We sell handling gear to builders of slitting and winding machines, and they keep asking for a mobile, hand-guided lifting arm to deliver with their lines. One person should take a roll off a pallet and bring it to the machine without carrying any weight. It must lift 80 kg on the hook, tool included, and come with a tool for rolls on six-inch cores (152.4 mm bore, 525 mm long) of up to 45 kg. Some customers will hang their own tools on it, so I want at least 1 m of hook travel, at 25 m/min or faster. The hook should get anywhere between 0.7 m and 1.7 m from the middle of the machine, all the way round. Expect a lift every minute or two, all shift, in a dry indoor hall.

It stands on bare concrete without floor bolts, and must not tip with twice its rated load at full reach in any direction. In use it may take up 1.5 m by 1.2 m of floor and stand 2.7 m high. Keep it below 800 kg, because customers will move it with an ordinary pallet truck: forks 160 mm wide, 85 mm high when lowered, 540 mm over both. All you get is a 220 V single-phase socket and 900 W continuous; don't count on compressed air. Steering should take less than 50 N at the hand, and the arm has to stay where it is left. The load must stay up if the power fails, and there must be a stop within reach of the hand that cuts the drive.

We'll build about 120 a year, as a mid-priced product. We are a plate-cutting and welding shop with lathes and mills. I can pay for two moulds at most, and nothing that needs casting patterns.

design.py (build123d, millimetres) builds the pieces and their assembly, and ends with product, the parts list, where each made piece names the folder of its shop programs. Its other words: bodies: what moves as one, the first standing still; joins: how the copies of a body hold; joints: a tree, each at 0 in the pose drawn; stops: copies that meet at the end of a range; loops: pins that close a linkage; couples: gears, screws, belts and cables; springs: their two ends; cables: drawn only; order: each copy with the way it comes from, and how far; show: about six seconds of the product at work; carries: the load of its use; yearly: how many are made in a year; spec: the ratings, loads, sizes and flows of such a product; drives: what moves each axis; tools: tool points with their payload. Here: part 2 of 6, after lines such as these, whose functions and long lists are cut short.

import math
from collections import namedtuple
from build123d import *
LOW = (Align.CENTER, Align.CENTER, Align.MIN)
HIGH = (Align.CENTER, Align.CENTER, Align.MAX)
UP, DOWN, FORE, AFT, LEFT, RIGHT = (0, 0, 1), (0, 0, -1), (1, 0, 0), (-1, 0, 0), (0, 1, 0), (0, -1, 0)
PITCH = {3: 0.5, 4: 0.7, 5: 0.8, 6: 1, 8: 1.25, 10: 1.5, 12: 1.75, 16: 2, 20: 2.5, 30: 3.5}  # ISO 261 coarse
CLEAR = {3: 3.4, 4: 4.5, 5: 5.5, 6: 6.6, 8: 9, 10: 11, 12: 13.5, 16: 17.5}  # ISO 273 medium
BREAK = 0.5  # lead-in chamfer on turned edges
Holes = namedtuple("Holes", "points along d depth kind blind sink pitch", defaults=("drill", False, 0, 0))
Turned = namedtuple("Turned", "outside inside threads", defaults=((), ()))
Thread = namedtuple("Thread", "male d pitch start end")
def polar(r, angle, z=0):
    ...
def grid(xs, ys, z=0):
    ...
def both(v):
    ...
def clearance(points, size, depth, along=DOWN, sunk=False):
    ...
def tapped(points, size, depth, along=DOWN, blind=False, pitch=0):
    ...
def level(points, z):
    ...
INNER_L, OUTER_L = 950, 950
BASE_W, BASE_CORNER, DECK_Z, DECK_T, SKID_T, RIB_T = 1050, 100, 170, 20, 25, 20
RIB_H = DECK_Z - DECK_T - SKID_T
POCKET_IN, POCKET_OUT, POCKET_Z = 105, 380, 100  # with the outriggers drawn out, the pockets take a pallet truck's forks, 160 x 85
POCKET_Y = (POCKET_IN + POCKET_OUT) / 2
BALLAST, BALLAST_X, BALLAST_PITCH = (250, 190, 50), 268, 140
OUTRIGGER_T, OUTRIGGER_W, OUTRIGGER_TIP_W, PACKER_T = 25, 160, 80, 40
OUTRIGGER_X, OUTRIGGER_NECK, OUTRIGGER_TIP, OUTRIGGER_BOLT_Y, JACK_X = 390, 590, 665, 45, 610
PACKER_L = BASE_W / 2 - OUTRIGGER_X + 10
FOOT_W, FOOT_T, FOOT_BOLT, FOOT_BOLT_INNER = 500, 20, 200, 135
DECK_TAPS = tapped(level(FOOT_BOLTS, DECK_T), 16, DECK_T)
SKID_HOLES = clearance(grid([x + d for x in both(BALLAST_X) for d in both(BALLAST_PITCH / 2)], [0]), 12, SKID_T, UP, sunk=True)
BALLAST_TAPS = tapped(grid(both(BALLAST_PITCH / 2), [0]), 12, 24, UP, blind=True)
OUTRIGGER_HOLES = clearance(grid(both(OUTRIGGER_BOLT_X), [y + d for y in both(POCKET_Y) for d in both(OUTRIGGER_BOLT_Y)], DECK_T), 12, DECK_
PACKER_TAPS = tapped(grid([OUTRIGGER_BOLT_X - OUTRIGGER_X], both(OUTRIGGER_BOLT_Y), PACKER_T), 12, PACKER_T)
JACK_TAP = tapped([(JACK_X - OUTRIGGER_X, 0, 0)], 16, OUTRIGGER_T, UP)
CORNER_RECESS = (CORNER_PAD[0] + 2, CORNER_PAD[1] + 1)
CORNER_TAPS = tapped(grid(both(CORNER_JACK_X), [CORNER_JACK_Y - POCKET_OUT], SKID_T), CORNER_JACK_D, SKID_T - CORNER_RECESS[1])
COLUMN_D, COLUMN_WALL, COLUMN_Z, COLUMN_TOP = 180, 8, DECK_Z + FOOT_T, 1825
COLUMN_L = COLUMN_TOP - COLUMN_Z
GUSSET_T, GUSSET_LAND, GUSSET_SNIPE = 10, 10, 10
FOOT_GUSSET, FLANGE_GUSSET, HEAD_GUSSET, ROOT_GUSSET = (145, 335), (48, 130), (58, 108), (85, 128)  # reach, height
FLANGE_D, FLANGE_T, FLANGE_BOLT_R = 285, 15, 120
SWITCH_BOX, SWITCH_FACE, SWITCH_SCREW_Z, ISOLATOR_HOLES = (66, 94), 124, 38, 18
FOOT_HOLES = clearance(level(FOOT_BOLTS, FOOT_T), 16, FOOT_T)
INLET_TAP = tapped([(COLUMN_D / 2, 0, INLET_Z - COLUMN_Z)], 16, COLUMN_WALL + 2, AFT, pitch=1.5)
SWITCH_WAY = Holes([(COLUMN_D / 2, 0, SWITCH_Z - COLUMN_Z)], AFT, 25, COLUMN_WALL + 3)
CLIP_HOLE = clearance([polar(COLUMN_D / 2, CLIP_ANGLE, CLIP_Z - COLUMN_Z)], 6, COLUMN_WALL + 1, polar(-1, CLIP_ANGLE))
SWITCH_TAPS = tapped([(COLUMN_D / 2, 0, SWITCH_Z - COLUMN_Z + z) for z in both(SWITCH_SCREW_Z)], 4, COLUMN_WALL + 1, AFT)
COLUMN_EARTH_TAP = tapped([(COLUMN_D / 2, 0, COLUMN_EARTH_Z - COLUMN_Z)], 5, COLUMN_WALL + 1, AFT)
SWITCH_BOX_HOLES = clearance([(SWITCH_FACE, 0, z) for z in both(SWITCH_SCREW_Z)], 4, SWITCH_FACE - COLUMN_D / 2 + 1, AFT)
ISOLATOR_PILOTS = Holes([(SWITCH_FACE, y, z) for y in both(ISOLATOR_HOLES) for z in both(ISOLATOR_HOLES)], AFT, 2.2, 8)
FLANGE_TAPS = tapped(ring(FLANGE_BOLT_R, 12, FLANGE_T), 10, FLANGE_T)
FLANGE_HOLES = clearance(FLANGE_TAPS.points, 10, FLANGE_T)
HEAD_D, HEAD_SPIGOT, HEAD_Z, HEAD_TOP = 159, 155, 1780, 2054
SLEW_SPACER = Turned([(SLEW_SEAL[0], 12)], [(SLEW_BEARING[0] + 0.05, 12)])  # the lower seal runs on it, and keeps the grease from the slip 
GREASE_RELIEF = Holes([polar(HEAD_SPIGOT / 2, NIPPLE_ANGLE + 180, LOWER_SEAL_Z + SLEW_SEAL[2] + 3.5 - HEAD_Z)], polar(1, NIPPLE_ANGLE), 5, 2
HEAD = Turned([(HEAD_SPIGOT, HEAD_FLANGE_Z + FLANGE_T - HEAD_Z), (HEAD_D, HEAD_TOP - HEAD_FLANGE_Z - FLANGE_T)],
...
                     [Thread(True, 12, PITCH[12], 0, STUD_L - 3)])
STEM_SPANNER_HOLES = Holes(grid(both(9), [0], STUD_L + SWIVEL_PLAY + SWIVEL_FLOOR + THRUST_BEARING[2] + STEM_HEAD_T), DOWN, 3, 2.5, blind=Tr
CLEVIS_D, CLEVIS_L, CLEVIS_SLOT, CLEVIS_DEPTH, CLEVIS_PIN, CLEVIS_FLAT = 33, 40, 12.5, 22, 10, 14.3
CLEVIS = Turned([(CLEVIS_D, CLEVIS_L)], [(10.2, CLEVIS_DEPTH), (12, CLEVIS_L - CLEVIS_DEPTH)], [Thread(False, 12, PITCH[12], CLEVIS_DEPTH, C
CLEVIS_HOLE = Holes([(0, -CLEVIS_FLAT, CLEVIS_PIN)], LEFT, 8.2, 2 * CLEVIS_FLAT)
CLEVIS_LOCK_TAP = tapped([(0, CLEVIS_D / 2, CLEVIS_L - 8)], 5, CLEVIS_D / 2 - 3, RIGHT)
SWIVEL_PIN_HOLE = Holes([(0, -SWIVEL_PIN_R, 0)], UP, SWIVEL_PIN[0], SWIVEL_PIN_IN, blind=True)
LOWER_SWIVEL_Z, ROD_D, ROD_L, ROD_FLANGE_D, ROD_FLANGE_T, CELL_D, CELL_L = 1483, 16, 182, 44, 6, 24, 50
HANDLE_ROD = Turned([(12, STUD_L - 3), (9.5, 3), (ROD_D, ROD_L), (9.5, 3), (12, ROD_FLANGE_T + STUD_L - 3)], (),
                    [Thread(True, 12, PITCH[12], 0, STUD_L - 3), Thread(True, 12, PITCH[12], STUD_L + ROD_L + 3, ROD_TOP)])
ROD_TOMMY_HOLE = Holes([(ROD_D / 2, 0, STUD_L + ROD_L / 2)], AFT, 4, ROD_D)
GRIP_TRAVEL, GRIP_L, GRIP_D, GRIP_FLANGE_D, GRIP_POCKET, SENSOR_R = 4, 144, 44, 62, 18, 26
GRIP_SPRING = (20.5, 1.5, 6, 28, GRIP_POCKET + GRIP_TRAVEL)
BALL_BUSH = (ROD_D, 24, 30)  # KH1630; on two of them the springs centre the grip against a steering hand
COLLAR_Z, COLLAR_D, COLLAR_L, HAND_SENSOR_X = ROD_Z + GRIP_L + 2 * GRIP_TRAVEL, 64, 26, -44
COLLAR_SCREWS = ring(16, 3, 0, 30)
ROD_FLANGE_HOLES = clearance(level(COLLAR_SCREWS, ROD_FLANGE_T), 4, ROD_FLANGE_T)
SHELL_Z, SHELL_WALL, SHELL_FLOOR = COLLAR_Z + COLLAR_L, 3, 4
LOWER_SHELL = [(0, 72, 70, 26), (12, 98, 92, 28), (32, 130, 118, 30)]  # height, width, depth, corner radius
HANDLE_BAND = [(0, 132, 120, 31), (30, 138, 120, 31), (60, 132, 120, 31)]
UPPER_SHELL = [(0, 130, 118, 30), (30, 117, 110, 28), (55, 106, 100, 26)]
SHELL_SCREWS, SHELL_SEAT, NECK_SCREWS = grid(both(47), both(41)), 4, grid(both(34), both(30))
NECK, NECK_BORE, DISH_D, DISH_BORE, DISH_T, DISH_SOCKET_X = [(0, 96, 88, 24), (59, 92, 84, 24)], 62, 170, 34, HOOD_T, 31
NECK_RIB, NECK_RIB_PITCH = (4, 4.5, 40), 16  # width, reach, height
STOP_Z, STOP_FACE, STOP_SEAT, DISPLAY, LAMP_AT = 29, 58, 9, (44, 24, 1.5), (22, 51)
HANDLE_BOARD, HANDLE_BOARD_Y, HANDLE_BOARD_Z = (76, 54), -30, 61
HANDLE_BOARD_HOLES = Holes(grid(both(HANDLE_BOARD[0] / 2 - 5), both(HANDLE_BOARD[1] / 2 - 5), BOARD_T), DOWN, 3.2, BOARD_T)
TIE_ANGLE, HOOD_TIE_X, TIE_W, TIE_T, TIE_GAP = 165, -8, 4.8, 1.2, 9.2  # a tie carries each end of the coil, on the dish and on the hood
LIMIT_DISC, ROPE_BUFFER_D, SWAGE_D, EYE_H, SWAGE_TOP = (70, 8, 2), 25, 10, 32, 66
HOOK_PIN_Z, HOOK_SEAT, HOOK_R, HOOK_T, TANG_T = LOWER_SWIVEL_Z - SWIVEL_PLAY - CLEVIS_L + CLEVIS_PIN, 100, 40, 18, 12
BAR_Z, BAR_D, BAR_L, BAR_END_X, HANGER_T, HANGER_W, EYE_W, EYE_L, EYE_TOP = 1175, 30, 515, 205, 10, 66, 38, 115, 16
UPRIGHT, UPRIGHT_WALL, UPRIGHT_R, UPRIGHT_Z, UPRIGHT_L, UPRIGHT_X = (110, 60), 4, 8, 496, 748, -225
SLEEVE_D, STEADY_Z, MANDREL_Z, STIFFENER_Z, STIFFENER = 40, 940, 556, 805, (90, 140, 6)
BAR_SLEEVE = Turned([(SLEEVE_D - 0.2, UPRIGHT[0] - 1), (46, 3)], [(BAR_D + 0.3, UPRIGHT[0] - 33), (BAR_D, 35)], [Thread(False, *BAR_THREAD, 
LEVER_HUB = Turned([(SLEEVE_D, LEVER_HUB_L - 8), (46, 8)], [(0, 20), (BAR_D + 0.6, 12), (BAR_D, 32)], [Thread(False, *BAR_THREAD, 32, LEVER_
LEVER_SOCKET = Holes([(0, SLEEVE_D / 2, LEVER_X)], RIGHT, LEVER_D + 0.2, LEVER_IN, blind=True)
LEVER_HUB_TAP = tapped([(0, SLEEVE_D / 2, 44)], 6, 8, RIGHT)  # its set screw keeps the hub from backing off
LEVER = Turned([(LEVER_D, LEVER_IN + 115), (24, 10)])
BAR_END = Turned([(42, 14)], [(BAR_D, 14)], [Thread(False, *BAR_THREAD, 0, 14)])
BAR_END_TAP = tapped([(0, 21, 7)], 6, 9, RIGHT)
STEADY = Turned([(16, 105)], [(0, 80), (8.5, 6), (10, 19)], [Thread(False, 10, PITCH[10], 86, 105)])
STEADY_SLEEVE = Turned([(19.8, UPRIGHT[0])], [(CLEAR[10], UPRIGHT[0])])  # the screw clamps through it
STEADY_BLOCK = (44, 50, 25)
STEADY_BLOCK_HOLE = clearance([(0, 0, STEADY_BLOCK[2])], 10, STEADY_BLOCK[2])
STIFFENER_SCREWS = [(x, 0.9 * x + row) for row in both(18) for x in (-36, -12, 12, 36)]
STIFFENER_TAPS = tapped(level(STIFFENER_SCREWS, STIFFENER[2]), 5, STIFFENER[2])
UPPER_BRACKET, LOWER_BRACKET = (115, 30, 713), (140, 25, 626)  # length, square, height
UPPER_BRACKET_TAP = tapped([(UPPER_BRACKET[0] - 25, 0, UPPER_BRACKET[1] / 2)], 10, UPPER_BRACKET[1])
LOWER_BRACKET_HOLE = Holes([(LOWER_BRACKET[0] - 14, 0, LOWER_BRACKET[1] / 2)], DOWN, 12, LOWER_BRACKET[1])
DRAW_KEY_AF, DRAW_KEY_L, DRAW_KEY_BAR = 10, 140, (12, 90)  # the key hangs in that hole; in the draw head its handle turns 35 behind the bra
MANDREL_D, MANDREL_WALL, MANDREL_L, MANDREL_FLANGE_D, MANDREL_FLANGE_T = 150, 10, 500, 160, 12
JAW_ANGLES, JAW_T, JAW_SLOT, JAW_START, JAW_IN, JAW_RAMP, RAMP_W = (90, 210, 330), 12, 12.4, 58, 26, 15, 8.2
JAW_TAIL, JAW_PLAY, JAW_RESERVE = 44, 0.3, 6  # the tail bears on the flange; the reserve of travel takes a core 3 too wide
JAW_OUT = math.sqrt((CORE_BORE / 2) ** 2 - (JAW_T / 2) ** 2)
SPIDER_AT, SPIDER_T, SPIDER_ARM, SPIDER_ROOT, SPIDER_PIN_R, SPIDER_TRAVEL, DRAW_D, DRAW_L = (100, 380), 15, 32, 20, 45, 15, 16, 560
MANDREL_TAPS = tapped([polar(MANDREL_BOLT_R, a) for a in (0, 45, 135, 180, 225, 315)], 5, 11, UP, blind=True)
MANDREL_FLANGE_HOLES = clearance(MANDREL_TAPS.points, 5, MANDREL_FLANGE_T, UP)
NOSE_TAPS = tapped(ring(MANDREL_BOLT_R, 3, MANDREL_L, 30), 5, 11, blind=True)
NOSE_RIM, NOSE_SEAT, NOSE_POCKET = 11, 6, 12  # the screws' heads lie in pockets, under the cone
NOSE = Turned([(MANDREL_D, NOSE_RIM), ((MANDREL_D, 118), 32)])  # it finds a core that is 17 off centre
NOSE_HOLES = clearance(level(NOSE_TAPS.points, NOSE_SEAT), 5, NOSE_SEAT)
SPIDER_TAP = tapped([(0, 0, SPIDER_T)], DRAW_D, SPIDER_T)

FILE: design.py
SPIDER_PIN_HOLES = [Holes([tuple(Vector(polar(SPIDER_PIN_R, a, SPIDER_T / 2)) + Vector(polar(SPIDER_ARM / 2, a + 90)))], polar(1, a - 90), 8, SPIDER_ARM, "ream") for a in JAW_ANGLES]
DRAW_HEAD_D, DRAW_HEAD_L, DRAW_COLLAR, THRUST_PLATE = 28, 55, (38, 6), (52, 84, 12)
DRAW_IN, DRAW_TAP_L, DRAW_SOCKET_L, DRAW_PIN, DRAW_PIN_Z = 28, 30, 19, (5, 24), 37  # head and screw are drilled together, and pinned
DRAW_HEAD = Turned([(DRAW_HEAD_D, DRAW_HEAD_L - DRAW_COLLAR[1]), DRAW_COLLAR], [(0, DRAW_SOCKET_L), (14, 6), (DRAW_D, DRAW_TAP_L)],
                   [Thread(False, DRAW_D, PITCH[DRAW_D], DRAW_HEAD_L - DRAW_TAP_L, DRAW_HEAD_L)])
DRAW_SOCKET_AF = DRAW_KEY_AF + 0.1  # for an ISO 2936 key
DRAW_SOCKET_HOLE = Holes([(0, 0, 0)], UP, DRAW_KEY_AF, DRAW_SOCKET_L + 1)
DRAW_PIN_HOLE = Holes([(0, DRAW_HEAD_D / 2, DRAW_PIN_Z)], RIGHT, DRAW_PIN[0], DRAW_HEAD_D)
THRUST_RECESS = (DRAW_COLLAR[0] + 1, DRAW_COLLAR[1] + 0.2)
THRUST_HOLES = clearance(grid(both(15), both(32), THRUST_PLATE[2]), 4, THRUST_PLATE[2])
DRAW_HEAD_BORE = Holes([(0, 0, THRUST_PLATE[2])], DOWN, DRAW_HEAD_D + 0.5, THRUST_PLATE[2], "bore")
UPRIGHT_CROSS = [Holes([(UPRIGHT[0] / 2, 0, z - UPRIGHT_Z)], AFT, d, UPRIGHT[0]) for z, d in ((STEADY_Z, 20), (MANDREL_Z, CLEAR[DRAW_D]))]
UPRIGHT_SLEEVE_HOLE = Holes([(UPRIGHT[0] / 2, 0, BAR_Z - UPRIGHT_Z)], AFT, SLEEVE_D, UPRIGHT[0])
UPRIGHT_SIDE_HOLES = clearance([(x, -UPRIGHT[1] / 2, STIFFENER_Z - UPRIGHT_Z + z) for x, z in STIFFENER_SCREWS], 5, UPRIGHT_WALL + 0.5, LEFT)
UPRIGHT_TAPS = tapped([(-UPRIGHT[0] / 2, y, MANDREL_Z - UPRIGHT_Z + z) for y, z, _ in THRUST_HOLES.points], 4, UPRIGHT_WALL + 0.5, FORE)


# ================================================================ features
def seats(holes, lift=0):
    """A place at the mouth of each hole, its z pointing out of the hole."""
    out = -Vector(holes.along)
    return [Location(Plane(Vector(p) + out * lift, z_dir=out)) for p in holes.points]


def core_hole(holes):
    """Diameter and full depth of the drilled hole."""
    if holes.kind != "tap":
        return holes.d, holes.depth
    return round(holes.d - holes.pitch + 0.001, 1), holes.depth + 3 * holes.pitch * holes.blind


def drill(*tables):
    """Cuts holes in the part that is being built."""
    for holes in tables:
        d, depth = core_hole(holes)
        with Locations(*seats(holes)):
            Cylinder(holes.d / 2, holes.depth, align=HIGH, mode=Mode.SUBTRACT)
            if holes.sink:
                Cone(0, holes.sink / 2, holes.sink / 2, align=HIGH, mode=Mode.SUBTRACT)
            if holes.blind:
                Cylinder(d / 2, depth, align=HIGH, mode=Mode.SUBTRACT)
                with Locations((0, 0, -depth)):
                    Cone(0, d / 2, 0.3 * d, align=HIGH, mode=Mode.SUBTRACT)


def outline(corners):
    """A sketch through (x, y) corners; a third number rounds that corner."""
    with BuildSketch() as sketch:
        Polygon(*[c[:2] for c in corners], align=None)
        for x, y, r in [c for c in corners if len(c) == 3]:
            fillet(sketch.vertices().sort_by_distance((x, y, 0))[0], r)
    return sketch.sketch


def contour(steps, inside=False):
    """The (radius, z) line of a turned piece's outside or bore, with a lead-in on every outside edge but those of a groove, and at the two mouths of a bore."""
    way = -1 if inside else 1
    ends = [d if isinstance(d, tuple) else (d, d) for d, _ in steps]
    groove = [0 < k < len(ends) - 1 and way * d[0] < min(way * ends[k - 1][1], way * ends[k + 1][0]) and d[0] > 0 for k, d in enumerate(ends)]
    line, z = [], 0
    for k, ((d0, d1), (_, length)) in enumerate(zip(ends, steps)):
        low = d0 == d1 > 0 and (k == 0 or not inside and d0 > ends[k - 1][1] and not groove[k - 1])
        high = d0 == d1 > 0 and (k == len(ends) - 1 or not inside and d1 > ends[k + 1][0] and not groove[k + 1])
        line += [(d0 / 2 - way * BREAK, z), (d0 / 2, z + BREAK)] if low else [(d0 / 2, z)]
        z += length
        line += [(d1 / 2, z - BREAK), (d1 / 2 - way * BREAK, z)] if high else [(d1 / 2, z)]
    return [p for k, p in enumerate(line) if k == 0 or p != line[k - 1]]


def length_of(piece):
    return sum(length for _, length in piece.outside)


def half_section(piece):
    """The sketch that a turned piece is revolved from."""
    bore = contour(piece.inside or [(0, length_of(piece))], inside=True)
    return Plane.XZ * outline(contour(piece.outside) + bore[::-1])


def turned(piece, *holes):
    with BuildPart() as part:
        revolve(half_section(piece), Axis.Z)
        drill(*holes)
    return part.part


def plate(corners, thickness, *holes):
    with BuildPart() as part:
        extrude(outline(corners), thickness, dir=UP)
        drill(*holes)
    return part.part


def block(size, *holes, corner=0):
    with BuildPart() as part:
        Box(*size, align=LOW)
        if corner:
            fillet(part.edges().filter_by(Axis.Z), corner)
        drill(*holes)
    return part.part


def annulus(outside, bore, thickness, *holes):
    with BuildPart() as part:
        with BuildSketch():
            Circle(outside / 2)
            Circle(bore / 2, mode=Mode.SUBTRACT)
        extrude(amount=thickness)
        drill(*holes)
    return part.part


def strip(start, end, width):
    return [(start, -width / 2), (end, -width / 2), (end, width / 2), (start, width / 2)]


def gusset(reach, height):
    return plate([(GUSSET_SNIPE, 0), (reach, 0), (reach, GUSSET_LAND), (GUSSET_LAND, height), (0, height), (0, GUSSET_SNIPE)], GUSSET_T)


def coil_spring(outside, wire, coils, free, fitted):
    return annulus(outside, outside - 2 * wire, fitted)


# ================================================================ base
def make_deck():
    a, b = BASE_W / 2, BASE_W / 2 - BASE_CORNER
    return plate([(b, -a), (a, -b), (a, b), (b, a), (-b, a), (-a, b), (-a, -b), (-b, -a)], DECK_T, DECK_TAPS, OUTRIGGER_HOLES)


def make_outer_skid():
    a, b, w = BASE_W / 2, BASE_W / 2 - BASE_CORNER, BASE_W / 2 - POCKET_OUT
    with BuildPart() as part:
        extrude(outline([(-a, 0), (a, 0), (a, w - BASE_CORNER), (b, w), (-b, w), (-a, w - BASE_CORNER)]), SKID_T, dir=UP)
        with Locations(*level(CORNER_TAPS.points, 0)):
            Cylinder(CORNER_RECESS[0] / 2, CORNER_RECESS[1], align=LOW, mode=Mode.SUBTRACT)  # room for a jack's pad
        drill(CORNER_TAPS)
    return part.part


def make_middle_skid():
    return block((BASE_W, 2 * POCKET_IN, SKID_T), SKID_HOLES)


def rib(length):
    with BuildPart() as part:
        with BuildSketch():
            Rectangle(length, RIB_H, align=(Align.CENTER, Align.MIN))
            with Locations(*grid(both(POCKET_Y), [0])):
                RectangleRounded(POCKET_OUT - POCKET_IN, 2 * (POCKET_Z - SKID_T), 10, mode=Mode.SUBTRACT)
        extrude(amount=RIB_T)
    return part.part


def make_inner_rib():
    return rib(BASE_W)


def make_outer_rib():
    return rib(BASE_W)


def make_base_side():
    return rib(BASE_W - 2 * BASE_CORNER)


def make_ballast():
    return block(BALLAST, BALLAST_TAPS, corner=15)


def make_outrigger():
    neck, tip = OUTRIGGER_NECK - OUTRIGGER_X, OUTRIGGER_TIP - OUTRIGGER_X
    side = [(0, OUTRIGGER_W / 2, 8), (neck, OUTRIGGER_W / 2, 40), (tip, OUTRIGGER_TIP_W / 2, 20)]
    return plate([(x, -y, r) for x, y, r in side] + side[::-1], OUTRIGGER_T, JACK_TAP)


def make_outrigger_packer():
    return plate([(*c, 8) for c in strip(8, PACKER_L, OUTRIGGER_W - 20)], PACKER_T, PACKER_TAPS)


# ================================================================ column and slew head
def make_foot_plate():
    return block((FOOT_W, FOOT_W, FOOT_T), FOOT_HOLES, corner=10)


def make_column_tube():
    return annulus(COLUMN_D, COLUMN_D - 2 * COLUMN_WALL, COLUMN_L, INLET_TAP, SWITCH_WAY, SWITCH_TAPS, COLUMN_EARTH_TAP, CLIP_HOLE)


def make_foot_gusset():
    return gusset(*FOOT_GUSSET)


def make_column_flange():
    return annulus(FLANGE_D, HEAD_SPIGOT + 0.8, FLANGE_T, FLANGE_TAPS)


def make_flange_gusset():
    return gusset(*FLANGE_GUSSET)


def make_switch_box():
    """A saddle on the column that carries the mains isolator."""
    width, height = SWITCH_BOX
    with BuildPart() as part:
        with BuildSketch(Plane.YZ.offset(SWITCH_FACE)):
            RectangleRounded(width, height, 7)
        extrude(amount=-SWITCH_FACE / 2)
        fillet(part.faces().sort_by(Axis.X)[-1].edges(), 2)
        with BuildSketch(Plane.YZ.offset(SWITCH_FACE - 6)):
            RectangleRounded(width - 8, height - 30, 4)
        extrude(amount=-SWITCH_FACE / 2, mode=Mode.SUBTRACT)
        Cylinder(COLUMN_D / 2, 2 * height, mode=Mode.SUBTRACT)
        drill(Holes([(SWITCH_FACE, 0, 0)], AFT, 39, 8), SWITCH_BOX_HOLES, ISOLATOR_PILOTS)
    return part.part


def make_head_housing():
    return turned(HEAD, DISC_TAPS, COVER_TAPS, NIPPLE_TAP, GREASE_RELIEF)


def make_head_flange():
    return annulus(FLANGE_D, HEAD_SPIGOT + 0.5, FLANGE_T, FLANGE_HOLES)


def make_head_gusset():
    return gusset(*HEAD_GUSSET)


def make_brake_disc():
    return annulus(DISC_D, DISC_BORE, DISC_T, DISC_HOLES)


def make_head_cover():
    return annulus(COVER_D, SLIP_ROTOR_D + 2, COVER_T, COVER_HOLES, SLIP_RING_TAPS)


def make_spindle():
    return turned(SPINDLE, DRIVE_PIN_HOLE)


def make_slew_spacer():
    return turned(SLEW_SPACER)


def make_slew_plate():
    with BuildPart() as part:
        Cylinder(SLEW_PLATE_D / 2, SLEW_PLATE_T, align=LOW)
        drill(SLEW_PLATE_BORE, SLEW_PLATE_TAPS)
    return part.part


# ================================================================ inner link and elbow
def make_hub_flange():
    """Bolts the link to the slew plate; its two ears carry the friction pads."""
    with BuildPart() as part:
        with BuildSketch():
            Circle(HUB_FLANGE_D / 2)
            RectangleRounded(EAR_W, 2 * FRICTION_R + 40, 10)
            Circle(HUB_FLANGE_BORE / 2, mode=Mode.SUBTRACT)
        extrude(amount=HUB_FLANGE_T)
        drill(HUB_FLANGE_HOLES, ADJUSTER_TAPS, EAR_HOLES)
    return part.part


def make_inner_tube():
    with BuildPart() as part:
        with BuildSketch(Plane.YZ.offset(LINK_REAR)):
            RectangleRounded(LINK_W, LINK_H, LINK_R)
            RectangleRounded(LINK_W - 2 * LINK_WALL, LINK_H - 2 * LINK_WALL, LINK_R - LINK_WALL, mode=Mode.SUBTRACT)
        extrude(amount=LINK_FRONT - LINK_REAR)
        with Locations((INNER_L, 0, 0)):
            Cylinder(HUB_D / 2, 2 * LINK_H, mode=Mode.SUBTRACT)  # saddle for the elbow hub
        with BuildSketch(Plane.XY.offset(LINK_H / 2)):
            with Locations((HAND_HOLE_X, 0)):
                SlotOverall(*HAND_HOLE)
        extrude(amount=-LINK_WALL, mode=Mode.SUBTRACT)
        drill(LINK_WAYS, MAINS_GLAND_TAP, SIGNAL_GLAND_TAP, LINK_LID_TAPS)
    return part.part


def make_link_lid():
    return block(LINK_LID, LINK_LID_HOLES, corner=6)


def make_strike_block():
    return block(STRIKE)


def make_end_cap():
    return block((LINK_W - LINK_WALL, LINK_H - LINK_WALL, END_CAP_T), corner=LINK_R - LINK_WALL / 2)


def make_root_gusset():
    return gusset(*ROOT_GUSSET)


def make_hoist_pad():
    return block((PAD_L, PAD_H, PAD_T), PAD_TAPS, corner=5)


def make_friction_block():
    return block(FRICTION_BLOCK, FRICTION_BORE, FRICTION_TAPS)


def make_slew_pad():
    return turned(SLEW_PAD)


def make_slew_spring():
    return coil_spring(*SLEW_SPRING)


def make_elbow_hub():
    with BuildPart() as part:
        revolve(half_section(ELBOW_HUB), Axis.Z)
        with Locations((HUB_FLAT, 0, HUB_L / 2)):
            Box(HUB_D, HUB_D, LOCK_BLOCK[0] + 0.4, align=(Align.MIN, Align.CENTER, Align.CENTER), mode=Mode.SUBTRACT)  # seat of the lock block
        drill(HUB_LOCK_HOLE, HUB_BLOCK_TAPS)
    return part.part


def make_lock_block():
    return block(LOCK_BLOCK, LOCK_HOLE, LOCK_BLOCK_HOLES)


def make_elbow_pin():
    return turned(ELBOW_PIN, PIN_LOCK_TAP, PIN_HEAD_TAP)


def make_elbow_sleeve():
    return turned(ELBOW_SLEEVE)


def make_elbow_cap():
    return turned(ELBOW_CAP, CAP_HOLES, CAP_TAPS)


def make_elbow_shim():
    return turned(ELBOW_SHIM)


def make_elbow_pad():
    return turned(ELBOW_PAD, ELBOW_PAD_HOLES)


def make_elbow_spring():
    return coil_spring(*ELBOW_SPRING)


def make_sheave_plate():
    with BuildPart() as part:
        with BuildSketch():
            SlotCenterToCenter(2 * SHEAVE_Y, 44, rotation=90)
            Circle(CARRIER_D / 2)
            Circle(CARRIER_LIP / 2, mode=Mode.SUBTRACT)
        extrude(amount=SHEAVE_PLATE_T)
        drill(CARRIER_SEAT, SHEAVE_PLATE_TAPS, CARRIER_RING_TAPS)
    return part.part


def make_carrier_ring():
    return annulus(CARRIER_D, CARRIER_LIP, CARRIER_RING_T, CARRIER_RING_HOLES)


def make_carrier_washer():
    return turned(CARRIER_WASHER, CARRIER_WASHER_HOLE)


def sheave_groove():
    """Centres of the groove's radius at its root and out along each flank, as (radius, z)."""
    root = SHEAVE_PITCH_R - ROPE_D / 2 + SHEAVE_GROOVE_R
    return (root, SHEAVE_W / 2), [(root + x, SHEAVE_W / 2 + y) for x, y, _ in (polar(8, a) for a in both(SHEAVE_FLARE))]


def make_sheave():
    root, flanks = sheave_groove()
    with BuildPart() as part:
        revolve(half_section(SHEAVE), Axis.Z)
        with BuildSketch(Plane.XZ):
            Polygon(root, *flanks, align=None)
            offset(amount=SHEAVE_GROOVE_R)
        revolve(axis=Axis.Z, mode=Mode.SUBTRACT)
    return part.part


def make_sheave_washer():
    return turned(SHEAVE_WASHER)


def make_sheave_bush():
    return turned(SHEAVE_BUSH)


# ================================================================ outer link
def make_cheek():
    with BuildPart() as part:
        with BuildSketch():
            Circle(CHEEK_R)
            Polygon((0, -CHEEK_R), (CHEEK_L, -CHEEK_END_W / 2), (CHEEK_L, CHEEK_END_W / 2), (0, CHEEK_R), align=None)
        extrude(amount=CHEEK_T)
        drill(CHEEK_BORE, CHEEK_SEAT, CHEEK_TAPS, CHEEK_SPRING_HOLES, CHEEK_PIN_HOLES, BUFFER_TAP)
    return part.part


def make_beam_side():
    corners = [(WINDOW_X, 0), (CHEEK_L, 0), (THROAT_X, BEAM_UNDER), (NOSE_X, BEAM_UNDER), (NOSE_X, TIP_TOP, 10),
               (TIP_TOP_X, TIP_TOP, 6), (TIP_KNEE_X, FORK_GAP, 50), (WINDOW_X, FORK_GAP)]
    return plate(corners, BEAM_T, AXLE_HOLE, KEEPER_HOLE, TIP_CAP_TAPS)


def make_doubler():
    return plate([(WINDOW_X, 0), (CHEEK_L, 0), *DOUBLER_EDGE, (WINDOW_X, FORK_GAP)], DOUBLER_T)


def make_top_strip():
    return plate(strip(WINDOW_X + BEAM_T, TOP_STRIP_END, BEAM_GAP), BEAM_T)


def make_bottom_strip():
    ways = [Holes([(x, 0, 0)], UP, d, BEAM_T) for x, d in ((LOOP_IN_X, GROMMET_HOLE), (OUTER_L, ROPE_HOLE))]
    return plate(strip(THROAT_X, NOSE_X, BEAM_GAP), BEAM_T, *ways, HOOD_TAPS, TIP_LIMIT_TAP, TIP_SOCKET_TAP)


def make_root_web():
    return plate(strip(0, FORK_GAP, BEAM_GAP), BEAM_T)


def make_throat_strip():
    return plate(strip(0, THROAT_L, BEAM_GAP), BEAM_T)


def make_nose_strip():
    return plate(strip(0, TIP_TOP - 10 - BEAM_UNDER - BEAM_T, BEAM_GAP), BEAM_T)


def make_tip_cap():
    """A channel with its back on z = 0; it is fitted legs down."""
    with BuildPart() as part:
        with BuildSketch(Plane.YZ) as section:
            Rectangle(TIP_CAP_W, TIP_CAP_H, align=(Align.CENTER, Align.MIN))
            fillet(section.vertices().group_by(Axis.Y)[0], TIP_CAP_R + TIP_CAP_T)
            with Locations((0, TIP_CAP_T + TIP_CAP_H)):
                RectangleRounded(TIP_CAP_W - 2 * TIP_CAP_T, 2 * TIP_CAP_H, TIP_CAP_R, mode=Mode.SUBTRACT)
        extrude(amount=TIP_CAP_L / 2, both=True)
        drill(*TIP_CAP_HOLES)
    return part.part


def make_tip_bush():
    return turned(TIP_BUSH)


def make_tip_spacer():
    return turned(TIP_SPACER)


def tie_slots(place):
    """Cuts the two slots of a cable tie in the part that is being built."""
    with Locations(*[place * Pos(0, y, 0) for y in both(TIE_GAP / 2 + TIE_T)]):
        Box(TIE_W + 1, 2 * TIE_T, HOOD_T, align=LOW, mode=Mode.SUBTRACT)


def make_coil_hood():
    """Seats the top of the coiled cable, and holds the fairlead up in the beam."""
    with BuildPart() as part:
        with Locations((0, 0, HOOD_T)):
            Cylinder(HOOD_D / 2, HOOD_T + HOOD_RIM, align=HIGH)
        fillet(part.edges().group_by(Axis.Z)[-1], 3)
        Cylinder(HOOD_D / 2 - 4, HOOD_RIM, align=HIGH, mode=Mode.SUBTRACT)
        with Locations((-38, COIL_R, 0)):
            Box(36, 36, HOOD_RIM, align=HIGH, mode=Mode.SUBTRACT)  # notch for the cable's tail
        tie_slots(Pos(HOOD_TIE_X, COIL_R, 0))
        drill(HOOD_HOLES, Holes([(0, 0, 0)], UP, ROPE_HOLE + 0.4, HOOD_T), Holes([(0, 0, HOOD_T)], DOWN, FAIRLEAD_FLANGE[0] + 0.6, FAIRLEAD_FLANGE[1]),
              Holes([(TIP_LIMIT_X, 0, 0)], UP, TIP_LIMIT_TAP.d + 0.6, HOOD_T))
    return part.part


def make_fairlead():
    r, mouth, top = FAIRLEAD_BORE / 2, FAIRLEAD_MOUTH / 2, length_of(FAIRLEAD) - 1
    with BuildPart() as part:
        revolve(half_section(FAIRLEAD), Axis.Z)
        revolve(Plane.XZ * outline([(0, 0), (mouth, 0), (r, mouth - r, FAIRLEAD_R), (r, top), (0, top)]), Axis.Z, mode=Mode.SUBTRACT)
    return part.part


def make_limit_disc():
    return annulus(*LIMIT_DISC)


# ================================================================ hoist
def hoist_section(inset=0, z=0, corner=0):
    """The chamfered square of the hoist's body, drawn in by inset."""
    a = HOIST_W / 2 - inset
    b = HOIST_W / 2 - HOIST_CHAMFER - inset * math.tan(math.radians(22.5))
    corners = [(b, -a), (a, -b), (a, b), (b, a), (-b, a), (-a, b), (-a, -b), (-b, -a)]
    return Pos(0, 0, z) * outline([(*c, corner or HOIST_FILLET - inset) for c in corners])

def hoist_plate(*holes):
    with BuildPart() as part:
        with BuildSketch():
            add(hoist_section(PLATE_INSET))
            for (x, y, _), (u, v, _) in edge_holes(HOIST_W / 2 - LAND_INSET, 0):
                with Locations(Location((x, y), math.degrees(math.atan2(u, -v)))):
                    Trapezoid(LAND_W, 2, 15, align=(Align.CENTER, Align.MAX))
            with Locations((TAB_X + 20, TAB_Z)):
                RectangleRounded(90, PAD_H, 8, align=(Align.MAX, Align.CENTER))  # the tab that bolts to the link
            with Locations(PLATE_WAY):
                Circle(PLATE_WAY_D / 2, mode=Mode.SUBTRACT)
        extrude(amount=PLATE_T)
        drill(POST_HOLES, TAB_HOLES, LIMIT_TAP, *PLATE_EDGE_TAPS, *holes)
    return part.part


def make_motor_plate():
    return hoist_plate(REDUCER_SEAT, REDUCER_HOLES, NEAR_ROD_HOLES, NEAR_UNIT_TAPS, EARTH_TAP, GLAND_WALL_HOLES, ANCHOR_KEY_HOLE)


def make_bearing_plate():
    return hoist_plate(DRUM_SEAT, FAR_ROD_HOLES, SUPPLY_TAPS, STANDOFF_TAPS)


def make_hoist_post():
    return turned(POST, POST_TAPS)


def make_hoist_shim():
    return block((PAD_L, PAD_H, HOIST_SHIM_T), HOIST_SHIM_HOLES, corner=5)


def make_gland_wall():
    return block(GLAND_WALL, *GLAND_WALL_TAPS, GLAND_WALL_FEET)


def make_hatch_lid():
    return block(HATCH_LID, HATCH_HOLES, corner=8)


def make_hoist_band():
    """The guard round the drum: a strip rolled shut, with a window for the rope and a hatch on top."""
    width, sill, run = BAND_WINDOW
    top = Vector(HOIST_W / 2, HOIST_W / 2 - HOIST_CHAMFER) + Vector(polar(run, 135))
    window = [(HOIST_W / 2 - 20, sill), (HOIST_W / 2 + 20, sill), *[tuple(top + Vector(polar(r, 45)))[:2] for r in (20, -20)]]
    with BuildPart() as part:
        extrude(hoist_section(), BAND_W)
        extrude(hoist_section(BAND_WALL), BAND_W, mode=Mode.SUBTRACT)
        extrude(Pos(0, 0, BAND_W / 2) * outline(window), width / 2, both=True, mode=Mode.SUBTRACT)
        with BuildSketch(Plane.XZ):
            with Locations((HATCH_X, BAND_W / 2)):
                RectangleRounded(*HATCH, 8)
        extrude(amount=-HOIST_W, mode=Mode.SUBTRACT)
        drill(clearance([(POSTS[3][0], HOIST_W / 2, z - POST_SPIGOT[1]) for _, _, z in POST_TAPS.points], 5, BAND_WALL, RIGHT))
        drill(clearance([(HOIST_W / 2, ROPE_OUT_Z + y, BAND_W / 2 + x) for x, y, _ in FUNNEL_SCREWS], 4, BAND_WALL, AFT))
    return part.part


def cover_body(length, wall=0):
    """The skin of a cover from its rim along z, or with wall the room in it."""
    lean = COVER_STRAIGHT * math.tan(math.radians(DRAFT))
    rows = [(wall, 0), (lean + wall, COVER_STRAIGHT), (COVER_TAPER + wall, length - COVER_BEVEL - wall / 2),
            (COVER_TAPER + COVER_BEVEL + wall / 2, length - wall)]
    with BuildPart() as part:
        loft([hoist_section(inset, z, HOIST_FILLET - wall) for inset, z in rows], ruled=True)
        fillet([edge for edge in part.edges().filter_by(Plane.XY) if edge.center().Z > COVER_STRAIGHT + 1], COVER_ROUND - wall)
    return part.part


def hoist_cover(length, up, slots=()):
    """A moulded cup; up is +1 or -1 as its y points up or down."""
    with BuildPart() as part:
        add(cover_body(length))
        add(cover_body(length, HOIST_WALL), mode=Mode.SUBTRACT)
        with Locations((HOIST_W / 2, up * TAB_Z, 0)):
            Box(20, PAD_H + 1, PLATE_T + 0.5, align=LOW, mode=Mode.SUBTRACT)  # notch for the plate's tab
        for y, width in slots:  # for the glands
            with BuildSketch(Plane.YZ):
                with Locations((y, 0)):
                    SlotCenterToCenter(2 * COVER_GLAND_Z, width, rotation=90)
            extrude(amount=HOIST_W, mode=Mode.SUBTRACT)
        for side, heights in ((1, [-up * VENT_X]), (-1, both(VENT_X))):  # air comes in low and leaves high at the back; top and bottom are shut
            with BuildSketch(Plane.YZ):
                with Locations(*grid(heights, [COVER_STRAIGHT / 2 + 8])):
                    with GridLocations(0, VENT_PITCH, 1, VENT_COUNT):
                        SlotOverall(*VENT)
            extrude(amount=side * HOIST_W, mode=Mode.SUBTRACT)
        with BuildSketch(Plane.XY.offset(length)):  # sunk field in the end, round the gate's pad
            add(hoist_section(COVER_TAPER + COVER_BEVEL + 22, 0, HOIST_FILLET))
            Circle(8, mode=Mode.SUBTRACT)
        extrude(amount=-0.6, mode=Mode.SUBTRACT)
        screws = edge_holes(HOIST_W / 2, PLATE_T / 2)
        drill(*[clearance([(x, up * y, z)], 4, HOIST_WALL + 1, (u, up * v, 0)) for (x, y, z), (u, v, _) in screws])
    return part.part


def make_motor_cover():
    return hoist_cover(MOTOR_COVER_L, 1, ((COVER_MAINS_Y, 25), (COVER_SIGNAL_Y, 21)))


def make_control_cover():
    return hoist_cover(CONTROL_COVER_L, -1)


def make_rope_funnel():
    return turned(FUNNEL, FUNNEL_HOLES)


def make_funnel_ring():
    return annulus(FUNNEL_D, 100, RING_T, RING_HOLES)


def make_drum():
    """One layer of rope in a right-handed groove; two set screws hold its end."""
    root, top = (DRUM_PITCH_D - ROPE_D) / 2, DRUM_D / 2 + 0.3
    mouth = GROOVE_FLOOR / 2 + (top - root) * math.tan(math.radians(GROOVE_ANGLE / 2))
    section = Plane.XZ * outline([(root, -GROOVE_FLOOR / 2), (top, -mouth), (top, mouth), (root, GROOVE_FLOOR / 2)])
    one_turn = sweep(section, Helix(DRUM_LEAD, DRUM_LEAD, root), is_frenet=True)
    with BuildPart() as part:
        revolve(half_section(DRUM), Axis.Z)
        for k in range(-2, DRUM_L // DRUM_LEAD):
            with Locations((0, 0, ANCHOR_Z + k * DRUM_LEAD)):
                add(one_turn, mode=Mode.SUBTRACT)
        Box(SHAFT_D / 2 + KEY[3], KEY[0], SHAFT_L + 1, align=(Align.MIN, Align.CENTER, Align.MIN), mode=Mode.SUBTRACT)
        drill(ANCHOR_HOLE, ANCHOR_TAPS)
    return part.part


def make_rope_guide():
    return block(GUIDE_SIZE, GUIDE_BORES, GUIDE_FLAG_HOLE, GUIDE_ROPE_HOLE, GUIDE_PIN_HOLE)


def make_guide_rod():
    return turned(GUIDE_ROD)


def make_controller_board():
    return block((*BOARD, BOARD_T), BOARD_HOLES)


# ================================================================ handle
def make_swivel_sleeve():
    return turned(SWIVEL_SLEEVE, SLEEVE_SPANNER_HOLE, SWIVEL_PIN_HOLE)


def make_swivel_plug():
    return turned(SWIVEL_PLUG, PLUG_SPANNER_HOLES)


def make_swivel_stem():
    return turned(SWIVEL_STEM, STEM_SPANNER_HOLES)


def make_clevis():
    with BuildPart() as part:
        revolve(half_section(CLEVIS), Axis.Z)
        Box(2 * CLEVIS_D, CLEVIS_SLOT, CLEVIS_DEPTH, align=LOW, mode=Mode.SUBTRACT)
        with Locations(*grid([0], both(CLEVIS_FLAT + 5))):
            Box(CLEVIS_D, 10, CLEVIS_DEPTH, align=LOW, mode=Mode.SUBTRACT)  # flats under the pin's head and washer
        drill(CLEVIS_HOLE, CLEVIS_LOCK_TAP)
    return part.part


def make_handle_rod():
    return turned(HANDLE_ROD, ROD_TOMMY_HOLE)


def make_rod_flange():
    return annulus(ROD_FLANGE_D, 12.4, ROD_FLANGE_T, ROD_FLANGE_HOLES)


def make_grip():
    """Floats on the rod between two springs; its top carries the magnet that the Hall sensor reads."""
    r, flange, bore, pocket, depth = GRIP_D / 2, GRIP_FLANGE_D / 2, ROD_D / 2 + 1, BALL_BUSH[1] / 2 + 0.1, GRIP_POCKET + BALL_BUSH[2]
    outside = [(flange, 0, 2), (flange, 12, 4), (r + 2, 24, 10), (r + 2, 44, 10), (r - 2, 52, 10), (r, 90, 200), (r - 2, GRIP_L - 16, 10), (flange, GRIP_L - 6, 2), (flange, GRIP_L, 1)]
    inside = [(pocket, GRIP_L), (pocket, GRIP_L - depth), (bore, GRIP_L - depth), (bore, depth), (pocket, depth), (pocket, 0)]
    with BuildPart() as part:
        revolve(Plane.XZ * outline(outside + inside), Axis.Z)
        drill(Holes([(0, SENSOR_R, GRIP_L)], DOWN, 6.2, 3), Holes([(0, -16, GRIP_L)], DOWN, 4.7, 16))
    return part.part


def make_grip_spring():
    return coil_spring(*GRIP_SPRING)


def make_collar():
    """Holds the Hall sensor, the pin that keeps the grip from turning, and in its hood the hand sensor."""
    with BuildPart() as part:
        Cylinder(COLLAR_D / 2, COLLAR_L, align=LOW)
        fillet(part.edges().group_by(Axis.Z)[0], 2)
        with BuildSketch(Plane.XZ):
            add(outline([(-26, 1), (-26, 22), (-40, 16, 12), (-56, -4, 20), (-56, -26, 4), (-33, -26, 2), (-33, 1)]))
        extrude(amount=11, both=True)
        drill(Holes([(0, 0, COLLAR_L)], DOWN, ROD_D + 0.4, COLLAR_L), Holes(level(COLLAR_SCREWS, COLLAR_L), DOWN, 5, 14),
              Holes([(0, SENSOR_R, 0)], UP, 6.2, COLLAR_L), Holes([(0, -16, 0)], UP, 4.1, 10), Holes([(HAND_SENSOR_X, 0, -26)], UP, 8.2, 50))
    return part.part


def shell_body(rows, wall=0):
    """A smooth body through rounded rectangles."""
    with BuildPart() as part:
        for z, width, depth, corner in rows:
            with BuildSketch(Plane.XY.offset(z)):
                RectangleRounded(width - 2 * wall, depth - 2 * wall, corner - wall)
        loft()
    return part.part


def shell_room(rows, wall, low, high):
    """The room in a shell between two heights, less a column in each corner for the screws."""
    with BuildPart() as part:
        add(shell_body(rows, wall))
        with Locations((0, 0, low)):
            Box(200, 200, high - low, align=LOW, mode=Mode.INTERSECT)
        with BuildSketch():
            for x, y, _ in SHELL_SCREWS:
                with Locations((1.15 * x, 1.15 * y)):
                    SlotCenterToCenter(0.3 * math.hypot(x, y), 14, rotation=math.degrees(math.atan2(y, x)))
        extrude(amount=high, mode=Mode.SUBTRACT)
    return part.part


def make_lower_shell():
    height = LOWER_SHELL[-1][0]
    posts = [(x, HANDLE_BOARD_Y, HANDLE_BOARD_Z + z) for x, z, _ in HANDLE_BOARD_HOLES.points]
    with BuildSketch() as pillars:  # they carry the board
        with Locations(*grid(both(posts[-1][0]), [HANDLE_BOARD_Y + 4])):
            Rectangle(8, 8)
    with BuildPart() as room:
        add(shell_room(LOWER_SHELL, SHELL_WALL + 1.5, SHELL_FLOOR, height))
        extrude(pillars.sketch, height, mode=Mode.SUBTRACT)
    with BuildPart() as part:
        add(shell_body(LOWER_SHELL))
        add(room.part, mode=Mode.SUBTRACT)
        extrude(Pos(0, 0, height) * pillars.sketch, HANDLE_BOARD_Z + HANDLE_BOARD[1] / 2 - height)
        drill(Holes([(0, 0, 0)], UP, ROD_D + 0.4, SHELL_FLOOR), clearance(COLLAR_SCREWS, 4, SHELL_FLOOR, UP),
              Holes([(0, SENSOR_R, 0)], UP, 6.2, 10), Holes([(HAND_SENSOR_X, 0, 0)], UP, 5, 24), Holes(posts, LEFT, 2.2, 8),
              Holes(SHELL_SCREWS, UP, 8, height - SHELL_SEAT), clearance(SHELL_SCREWS, 4, height, UP))
    return part.part


def make_handle_band():
    height, front = HANDLE_BAND[-1][0], -HANDLE_BAND[0][2] / 2
    with BuildPart() as part:
        add(shell_body(HANDLE_BAND))
        add(shell_room(HANDLE_BAND, SHELL_WALL, 0, height), mode=Mode.SUBTRACT)
        with BuildSketch(Plane.XZ.offset(-front)):
            with Locations((0, height / 2)):
                RectangleRounded(DISPLAY[0] + 0.6, DISPLAY[1] + 0.6, 3)
        extrude(amount=-1, mode=Mode.SUBTRACT)
        drill(clearance(SHELL_SCREWS, 4, height, UP), Holes([(0, front, height / 2)], LEFT, 8, 5), Holes([(LAMP_AT[0], front, LAMP_AT[1])], LEFT, 3.1, 5))
    return part.part


def make_upper_shell():
    height = UPPER_SHELL[-1][0]
    with BuildPart() as part:
        add(shell_body(UPPER_SHELL))
        add(shell_room(UPPER_SHELL, SHELL_WALL, 0, height - 9), mode=Mode.SUBTRACT)
        with BuildSketch(Plane.XZ.offset(STOP_FACE)):
            with Locations((0, STOP_Z)):
                Circle(14)  # flat seat of the stop button
        extrude(amount=-STOP_SEAT)
        drill(Holes([(0, -STOP_FACE, STOP_Z)], LEFT, 16.2, STOP_SEAT + 1), Holes([(0, 0, height)], DOWN, NECK_BORE, 10),
              Holes(SHELL_SCREWS, UP, 5, 10), Holes(level(NECK_SCREWS, height), DOWN, 5, 9))
    return part.part


def make_handle_neck():
    """Shrouds the rope's eye."""
    height, foot, head = NECK[-1][0], NECK[0][2] / 2 + NECK_RIB[1], NECK[-1][2] / 2
    with BuildPart() as room:
        add(shell_body(NECK, SHELL_WALL))
        with BuildSketch():  # a column stays in each corner for the screws
            with Locations(*[(x + math.copysign(10, x), y + math.copysign(10, y)) for x, y, _ in NECK_SCREWS]):
                RectangleRounded(29, 29, 4)
        extrude(amount=height, mode=Mode.SUBTRACT)
    with BuildPart() as part:
        add(shell_body(NECK))
        for k in (-1, 0, 1):  # ribs on front and back
            with BuildSketch(Plane.YZ.offset(k * NECK_RIB_PITCH)):
                Polygon((-foot, 0), (foot, 0), (head, NECK_RIB[2]), (-head, NECK_RIB[2]), align=None)
            extrude(amount=NECK_RIB[0] / 2, both=True)
        add(room.part, mode=Mode.SUBTRACT)
        drill(clearance(NECK_SCREWS, 4, height, UP))
    return part.part


DISH_TIE = Rot(0, 0, TIE_ANGLE) * Pos(COIL_R, 0, 0) * Rot(0, 0, 90)


def make_coil_dish():
    """The coiled cable gathers on it as the handle rises, and plugs into its socket."""
    r = DISH_D / 2
    with BuildPart() as part:
        revolve(Plane.XZ * outline([(DISH_BORE / 2, 0), (r - 8, 0), (r, DISH_T), (r, DISH_T + 4), (r - 4, DISH_T + 4), (r - 4, DISH_T), (DISH_BORE / 2, DISH_T)]), Axis.Z)
        tie_slots(DISH_TIE)
        drill(clearance(NECK_SCREWS, 4, DISH_T, UP), Holes([(DISH_SOCKET_X, 0, 0)], UP, TIP_SOCKET_TAP.d + 0.4, DISH_T))
    return part.part


def make_handle_board():
    return block((*HANDLE_BOARD, BOARD_T), HANDLE_BOARD_HOLES)


# ================================================================ roll tool
def make_hanger():
    eye = HOOK_PIN_Z - HOOK_SEAT - BAR_Z
    with BuildPart() as part:
        with BuildSketch():
            with Locations((0, -HANGER_W / 2)):
                RectangleRounded(HANGER_W, HANGER_W / 2 + eye + EYE_TOP, 28, align=(Align.CENTER, Align.MIN))
            with Locations((0, eye)):
                RectangleRounded(EYE_W, EYE_L, 14, align=(Align.CENTER, Align.MAX), mode=Mode.SUBTRACT)
            Circle(BAR_D / 2 + 0.4, mode=Mode.SUBTRACT)
        extrude(amount=HANGER_T)
    return part.part


def make_upright():
    with BuildPart() as part:
        with BuildSketch():
            RectangleRounded(*UPRIGHT, UPRIGHT_R)
            RectangleRounded(*[v - 2 * UPRIGHT_WALL for v in UPRIGHT], UPRIGHT_R - UPRIGHT_WALL, mode=Mode.SUBTRACT)
        extrude(amount=UPRIGHT_L)
        drill(*UPRIGHT_CROSS, UPRIGHT_SLEEVE_HOLE, UPRIGHT_SIDE_HOLES, UPRIGHT_TAPS)
    return part.part


def make_upright_cap():
    return block((*[v - UPRIGHT_WALL for v in UPRIGHT], END_CAP_T), corner=UPRIGHT_R - UPRIGHT_WALL / 2)


def make_stiffener():
    return block(STIFFENER, STIFFENER_TAPS, corner=4)


def bracket(length, square, hole):
    with BuildPart() as part:
        Box(length, square, square, align=(Align.MIN, Align.CENTER, Align.CENTER))
        drill(hole)
    return part.part


def make_upper_bracket():
    return bracket(*UPPER_BRACKET[:2], UPPER_BRACKET_TAP)


def make_lower_bracket():
    return bracket(*LOWER_BRACKET[:2], LOWER_BRACKET_HOLE)


def make_bar_sleeve():
    return turned(BAR_SLEEVE)


def make_lever_hub():
    return turned(LEVER_HUB, LEVER_SOCKET, LEVER_HUB_TAP)


def make_steering_lever():
    return turned(LEVER)


def make_bar_end():
    return turned(BAR_END, BAR_END_TAP)


def make_steady_handle():
    return turned(STEADY)


def make_steady_sleeve():
    return turned(STEADY_SLEEVE)


def make_steady_block():
    return block(STEADY_BLOCK, STEADY_BLOCK_HOLE)


def make_mandrel_flange():
    return annulus(MANDREL_FLANGE_D, 24, MANDREL_FLANGE_T, MANDREL_FLANGE_HOLES)


def make_mandrel_tube():
    with BuildPart() as part:
        Cylinder(MANDREL_D / 2, MANDREL_L, align=LOW)
        Cylinder(MANDREL_D / 2 - MANDREL_WALL, MANDREL_L, align=LOW, mode=Mode.SUBTRACT)
        for angle in JAW_ANGLES:
            with BuildSketch(Plane((0, 0, MANDREL_L), x_dir=UP, z_dir=polar(1, angle))):
                SlotCenterToCenter(2 * (MANDREL_L - JAW_START), JAW_SLOT)
            extrude(amount=MANDREL_D, mode=Mode.SUBTRACT)
        drill(MANDREL_TAPS, NOSE_TAPS)
    return part.part


def make_mandrel_nose():
    with BuildPart() as part:
        revolve(half_section(NOSE), Axis.Z)
        with Locations(*NOSE_HOLES.points):
            Cylinder(NOSE_POCKET / 2, length_of(NOSE), align=LOW, mode=Mode.SUBTRACT)
        drill(NOSE_HOLES)
    return part.part


def make_spider():
    """A nut on the draw screw; each fork carries the pin that rides in a jaw's ramp."""
    with BuildPart() as part:
        with BuildSketch():
            with PolarLocations(0, 3, JAW_ANGLES[0]):
                Rectangle(MANDREL_D, SPIDER_ARM, align=(Align.MIN, Align.CENTER))
            Circle(MANDREL_D / 2 - MANDREL_WALL - 0.5, mode=Mode.INTERSECT)
            with PolarLocations(SPIDER_ROOT, 3, JAW_ANGLES[0]):
                Rectangle(MANDREL_D, JAW_SLOT + 0.2, align=(Align.MIN, Align.CENTER), mode=Mode.SUBTRACT)
        extrude(amount=SPIDER_T)
        drill(SPIDER_TAP, *SPIDER_PIN_HOLES)
    return part.part


def jaw_ramps():
    """Ends of the two slots; the pins drive the jaw out as they run toward the first."""
    ramp = SPIDER_TRAVEL / math.cos(math.radians(JAW_RAMP))
    return [[tuple(Vector(x, SPIDER_PIN_R) + Vector(polar(s, JAW_RAMP)))[:2] for s in (-JAW_RESERVE, ramp - 0.1)] for x in SPIDER_AT]


def make_jaw():
    with BuildPart() as part:
        with BuildSketch():
            add(outline([(JAW_PLAY, JAW_IN), (MANDREL_L - JAW_PLAY, JAW_IN), (MANDREL_L - JAW_PLAY, JAW_OUT, 4), (JAW_START + 1, JAW_OUT, 4),
                         (JAW_START + 1, JAW_TAIL, 4), (JAW_PLAY, JAW_TAIL)]))
            for start, end in jaw_ramps():
                SlotCenterPoint((Vector(start) + Vector(end)) / 2, end, RAMP_W, mode=Mode.SUBTRACT)
        extrude(amount=JAW_T)
    return part.part


def make_draw_head():
    with BuildPart() as part:
        revolve(half_section(DRAW_HEAD), Axis.Z)
        with BuildSketch():
            RegularPolygon(DRAW_SOCKET_AF / 2, 6, major_radius=False)
        extrude(amount=DRAW_SOCKET_HOLE.depth, mode=Mode.SUBTRACT)
        drill(DRAW_PIN_HOLE)
    return part.part


def make_thrust_plate():
    with BuildPart() as part:
        Box(*THRUST_PLATE, align=LOW)
        Cylinder(THRUST_RECESS[0] / 2, THRUST_RECESS[1], align=LOW, mode=Mode.SUBTRACT)
        drill(DRAW_HEAD_BORE, THRUST_HOLES)
    return part.part


# ================================================================ bought parts
SOCKET = {3: (5.5, 2.5), 4: (7, 3), 5: (8.5, 4), 6: (10, 5), 8: (13, 6), 10: (16, 8), 12: (18, 10), 16: (24, 14)}  # head, key


def hexagon(flats, height, z=0):
    """Adds a hexagon prism to the part that is being built."""
    with BuildSketch(Plane.XY.offset(z)) as sketch:
        RegularPolygon(flats / 2, 6, major_radius=False)
    extrude(sketch.sketch, height)


def screw(d, length, head, key):
    """head: the half section above the shank, from the shank's top to the axis."""
    with BuildPart() as part:
        revolve(Plane.XZ * outline([(0, -length), (d / 2 - 0.4, -length), (d / 2, 0.4 - length), *head]), Axis.Z)
        with BuildSketch(Plane.XY.offset(head[-1][1])):
            RegularPolygon(key / 2, 6, major_radius=False)
        extrude(amount=-0.45 * d, mode=Mode.SUBTRACT)
    return part.part


def cap_screw(d, length):
    r = SOCKET[d][0] / 2
    return screw(d, length, [(d / 2, 0), (r, 0), (r, 0.9 * d), (r - 0.1 * d, d), (0, d)], SOCKET[d][1])


def button_screw(d, length):
    r = 0.95 * d if d < 6 else 0.875 * d
    return screw(d, length, [(d / 2, 0), (r, 0), (r, 0.1 * d), (0.75 * r, 0.38 * d), (0.45 * r, 0.55 * d), (0, 0.55 * d)], 0.6 * d)


def sunk_screw(d, length):
    return screw(d, length, [(d / 2, -0.62 * d), (1.12 * d, 0), (0, 0)], 0.6 * d)


def set_screw(d, length):
    return screw(d, length, [(d / 2, 0), (0, 0)], d / 2)


def tapping_screw(length):
    return screw(2.9, length, [(1.45, 0), (2.75, 0), (2.75, 1.4), (1.8, 2.4), (0, 2.4)], 1.8)


def hex_bolt(d, length, flats, head):
    with BuildPart() as part:
        hexagon(flats, head)
        Cylinder(d / 2, length, align=HIGH)
    return part.part


FLANGE_BOLT_D = 8  # thread, major diameter
FLANGE_BOLT_L = 30  # length under the flange
FLANGE_BOLT_PITCH = 1.25  # thread pitch, coarse
FLANGE_BOLT_S = 13  # across flats
FLANGE_BOLT_K = 8.1  # head height with the flange
FLANGE_BOLT_DC = 18  # flange diameter
FLANGE_BOLT_EDGE = 1.2  # flange thickness at its edge


def make_flange_bolt():
    with BuildPart() as bolt:
        hexagon(FLANGE_BOLT_S, FLANGE_BOLT_K)
        Cone(0.475 * FLANGE_BOLT_S + 1.732 * FLANGE_BOLT_K, 0.475 * FLANGE_BOLT_S, FLANGE_BOLT_K, align=LOW, mode=Mode.INTERSECT)  # takes the top corners off
        Cylinder(FLANGE_BOLT_DC / 2, FLANGE_BOLT_EDGE, align=LOW)
        with Locations((0, 0, FLANGE_BOLT_EDGE)):
            Cone(FLANGE_BOLT_DC / 2, FLANGE_BOLT_S / 2, 0.22 * (FLANGE_BOLT_DC - FLANGE_BOLT_S), align=LOW)  # the flange slopes up to the flats
        with Locations((0, 0, FLANGE_BOLT_PITCH - FLANGE_BOLT_L)):
            Cylinder(FLANGE_BOLT_D / 2, FLANGE_BOLT_L - FLANGE_BOLT_PITCH, align=LOW)
        with Locations((0, 0, -FLANGE_BOLT_L)):
            Cone(FLANGE_BOLT_D / 2 - 0.7 * FLANGE_BOLT_PITCH, FLANGE_BOLT_D / 2, FLANGE_BOLT_PITCH, align=LOW)
    return bolt.part


def nut(d, flats, height):
    with BuildPart() as part:
        hexagon(flats, height)
        Cylinder(d / 2, height, align=LOW, mode=Mode.SUBTRACT)
    return part.part


def lock_nut(d, flats, height, collar):
    """ISO 7040, with a nylon insert."""
    with BuildPart() as part:
        hexagon(flats, height)
        Cylinder(0.45 * flats, height + collar, align=LOW)
        Cylinder(d / 2, height + collar, align=LOW, mode=Mode.SUBTRACT)
    return part.part


def pin(d, length):
    with BuildPart() as part:
        Cylinder(d / 2, length, align=LOW)
    return part.part


def shaft_nut(d, pitch, outside, height):
    """DIN 981, with four slots for a hook spanner."""
    with BuildPart() as part:
        with BuildSketch():
            Circle(outside / 2)
            Circle(d / 2, mode=Mode.SUBTRACT)
            with PolarLocations(outside / 2, 4):
                Rectangle(5, 6, mode=Mode.SUBTRACT)
        extrude(amount=height)
    return part.part
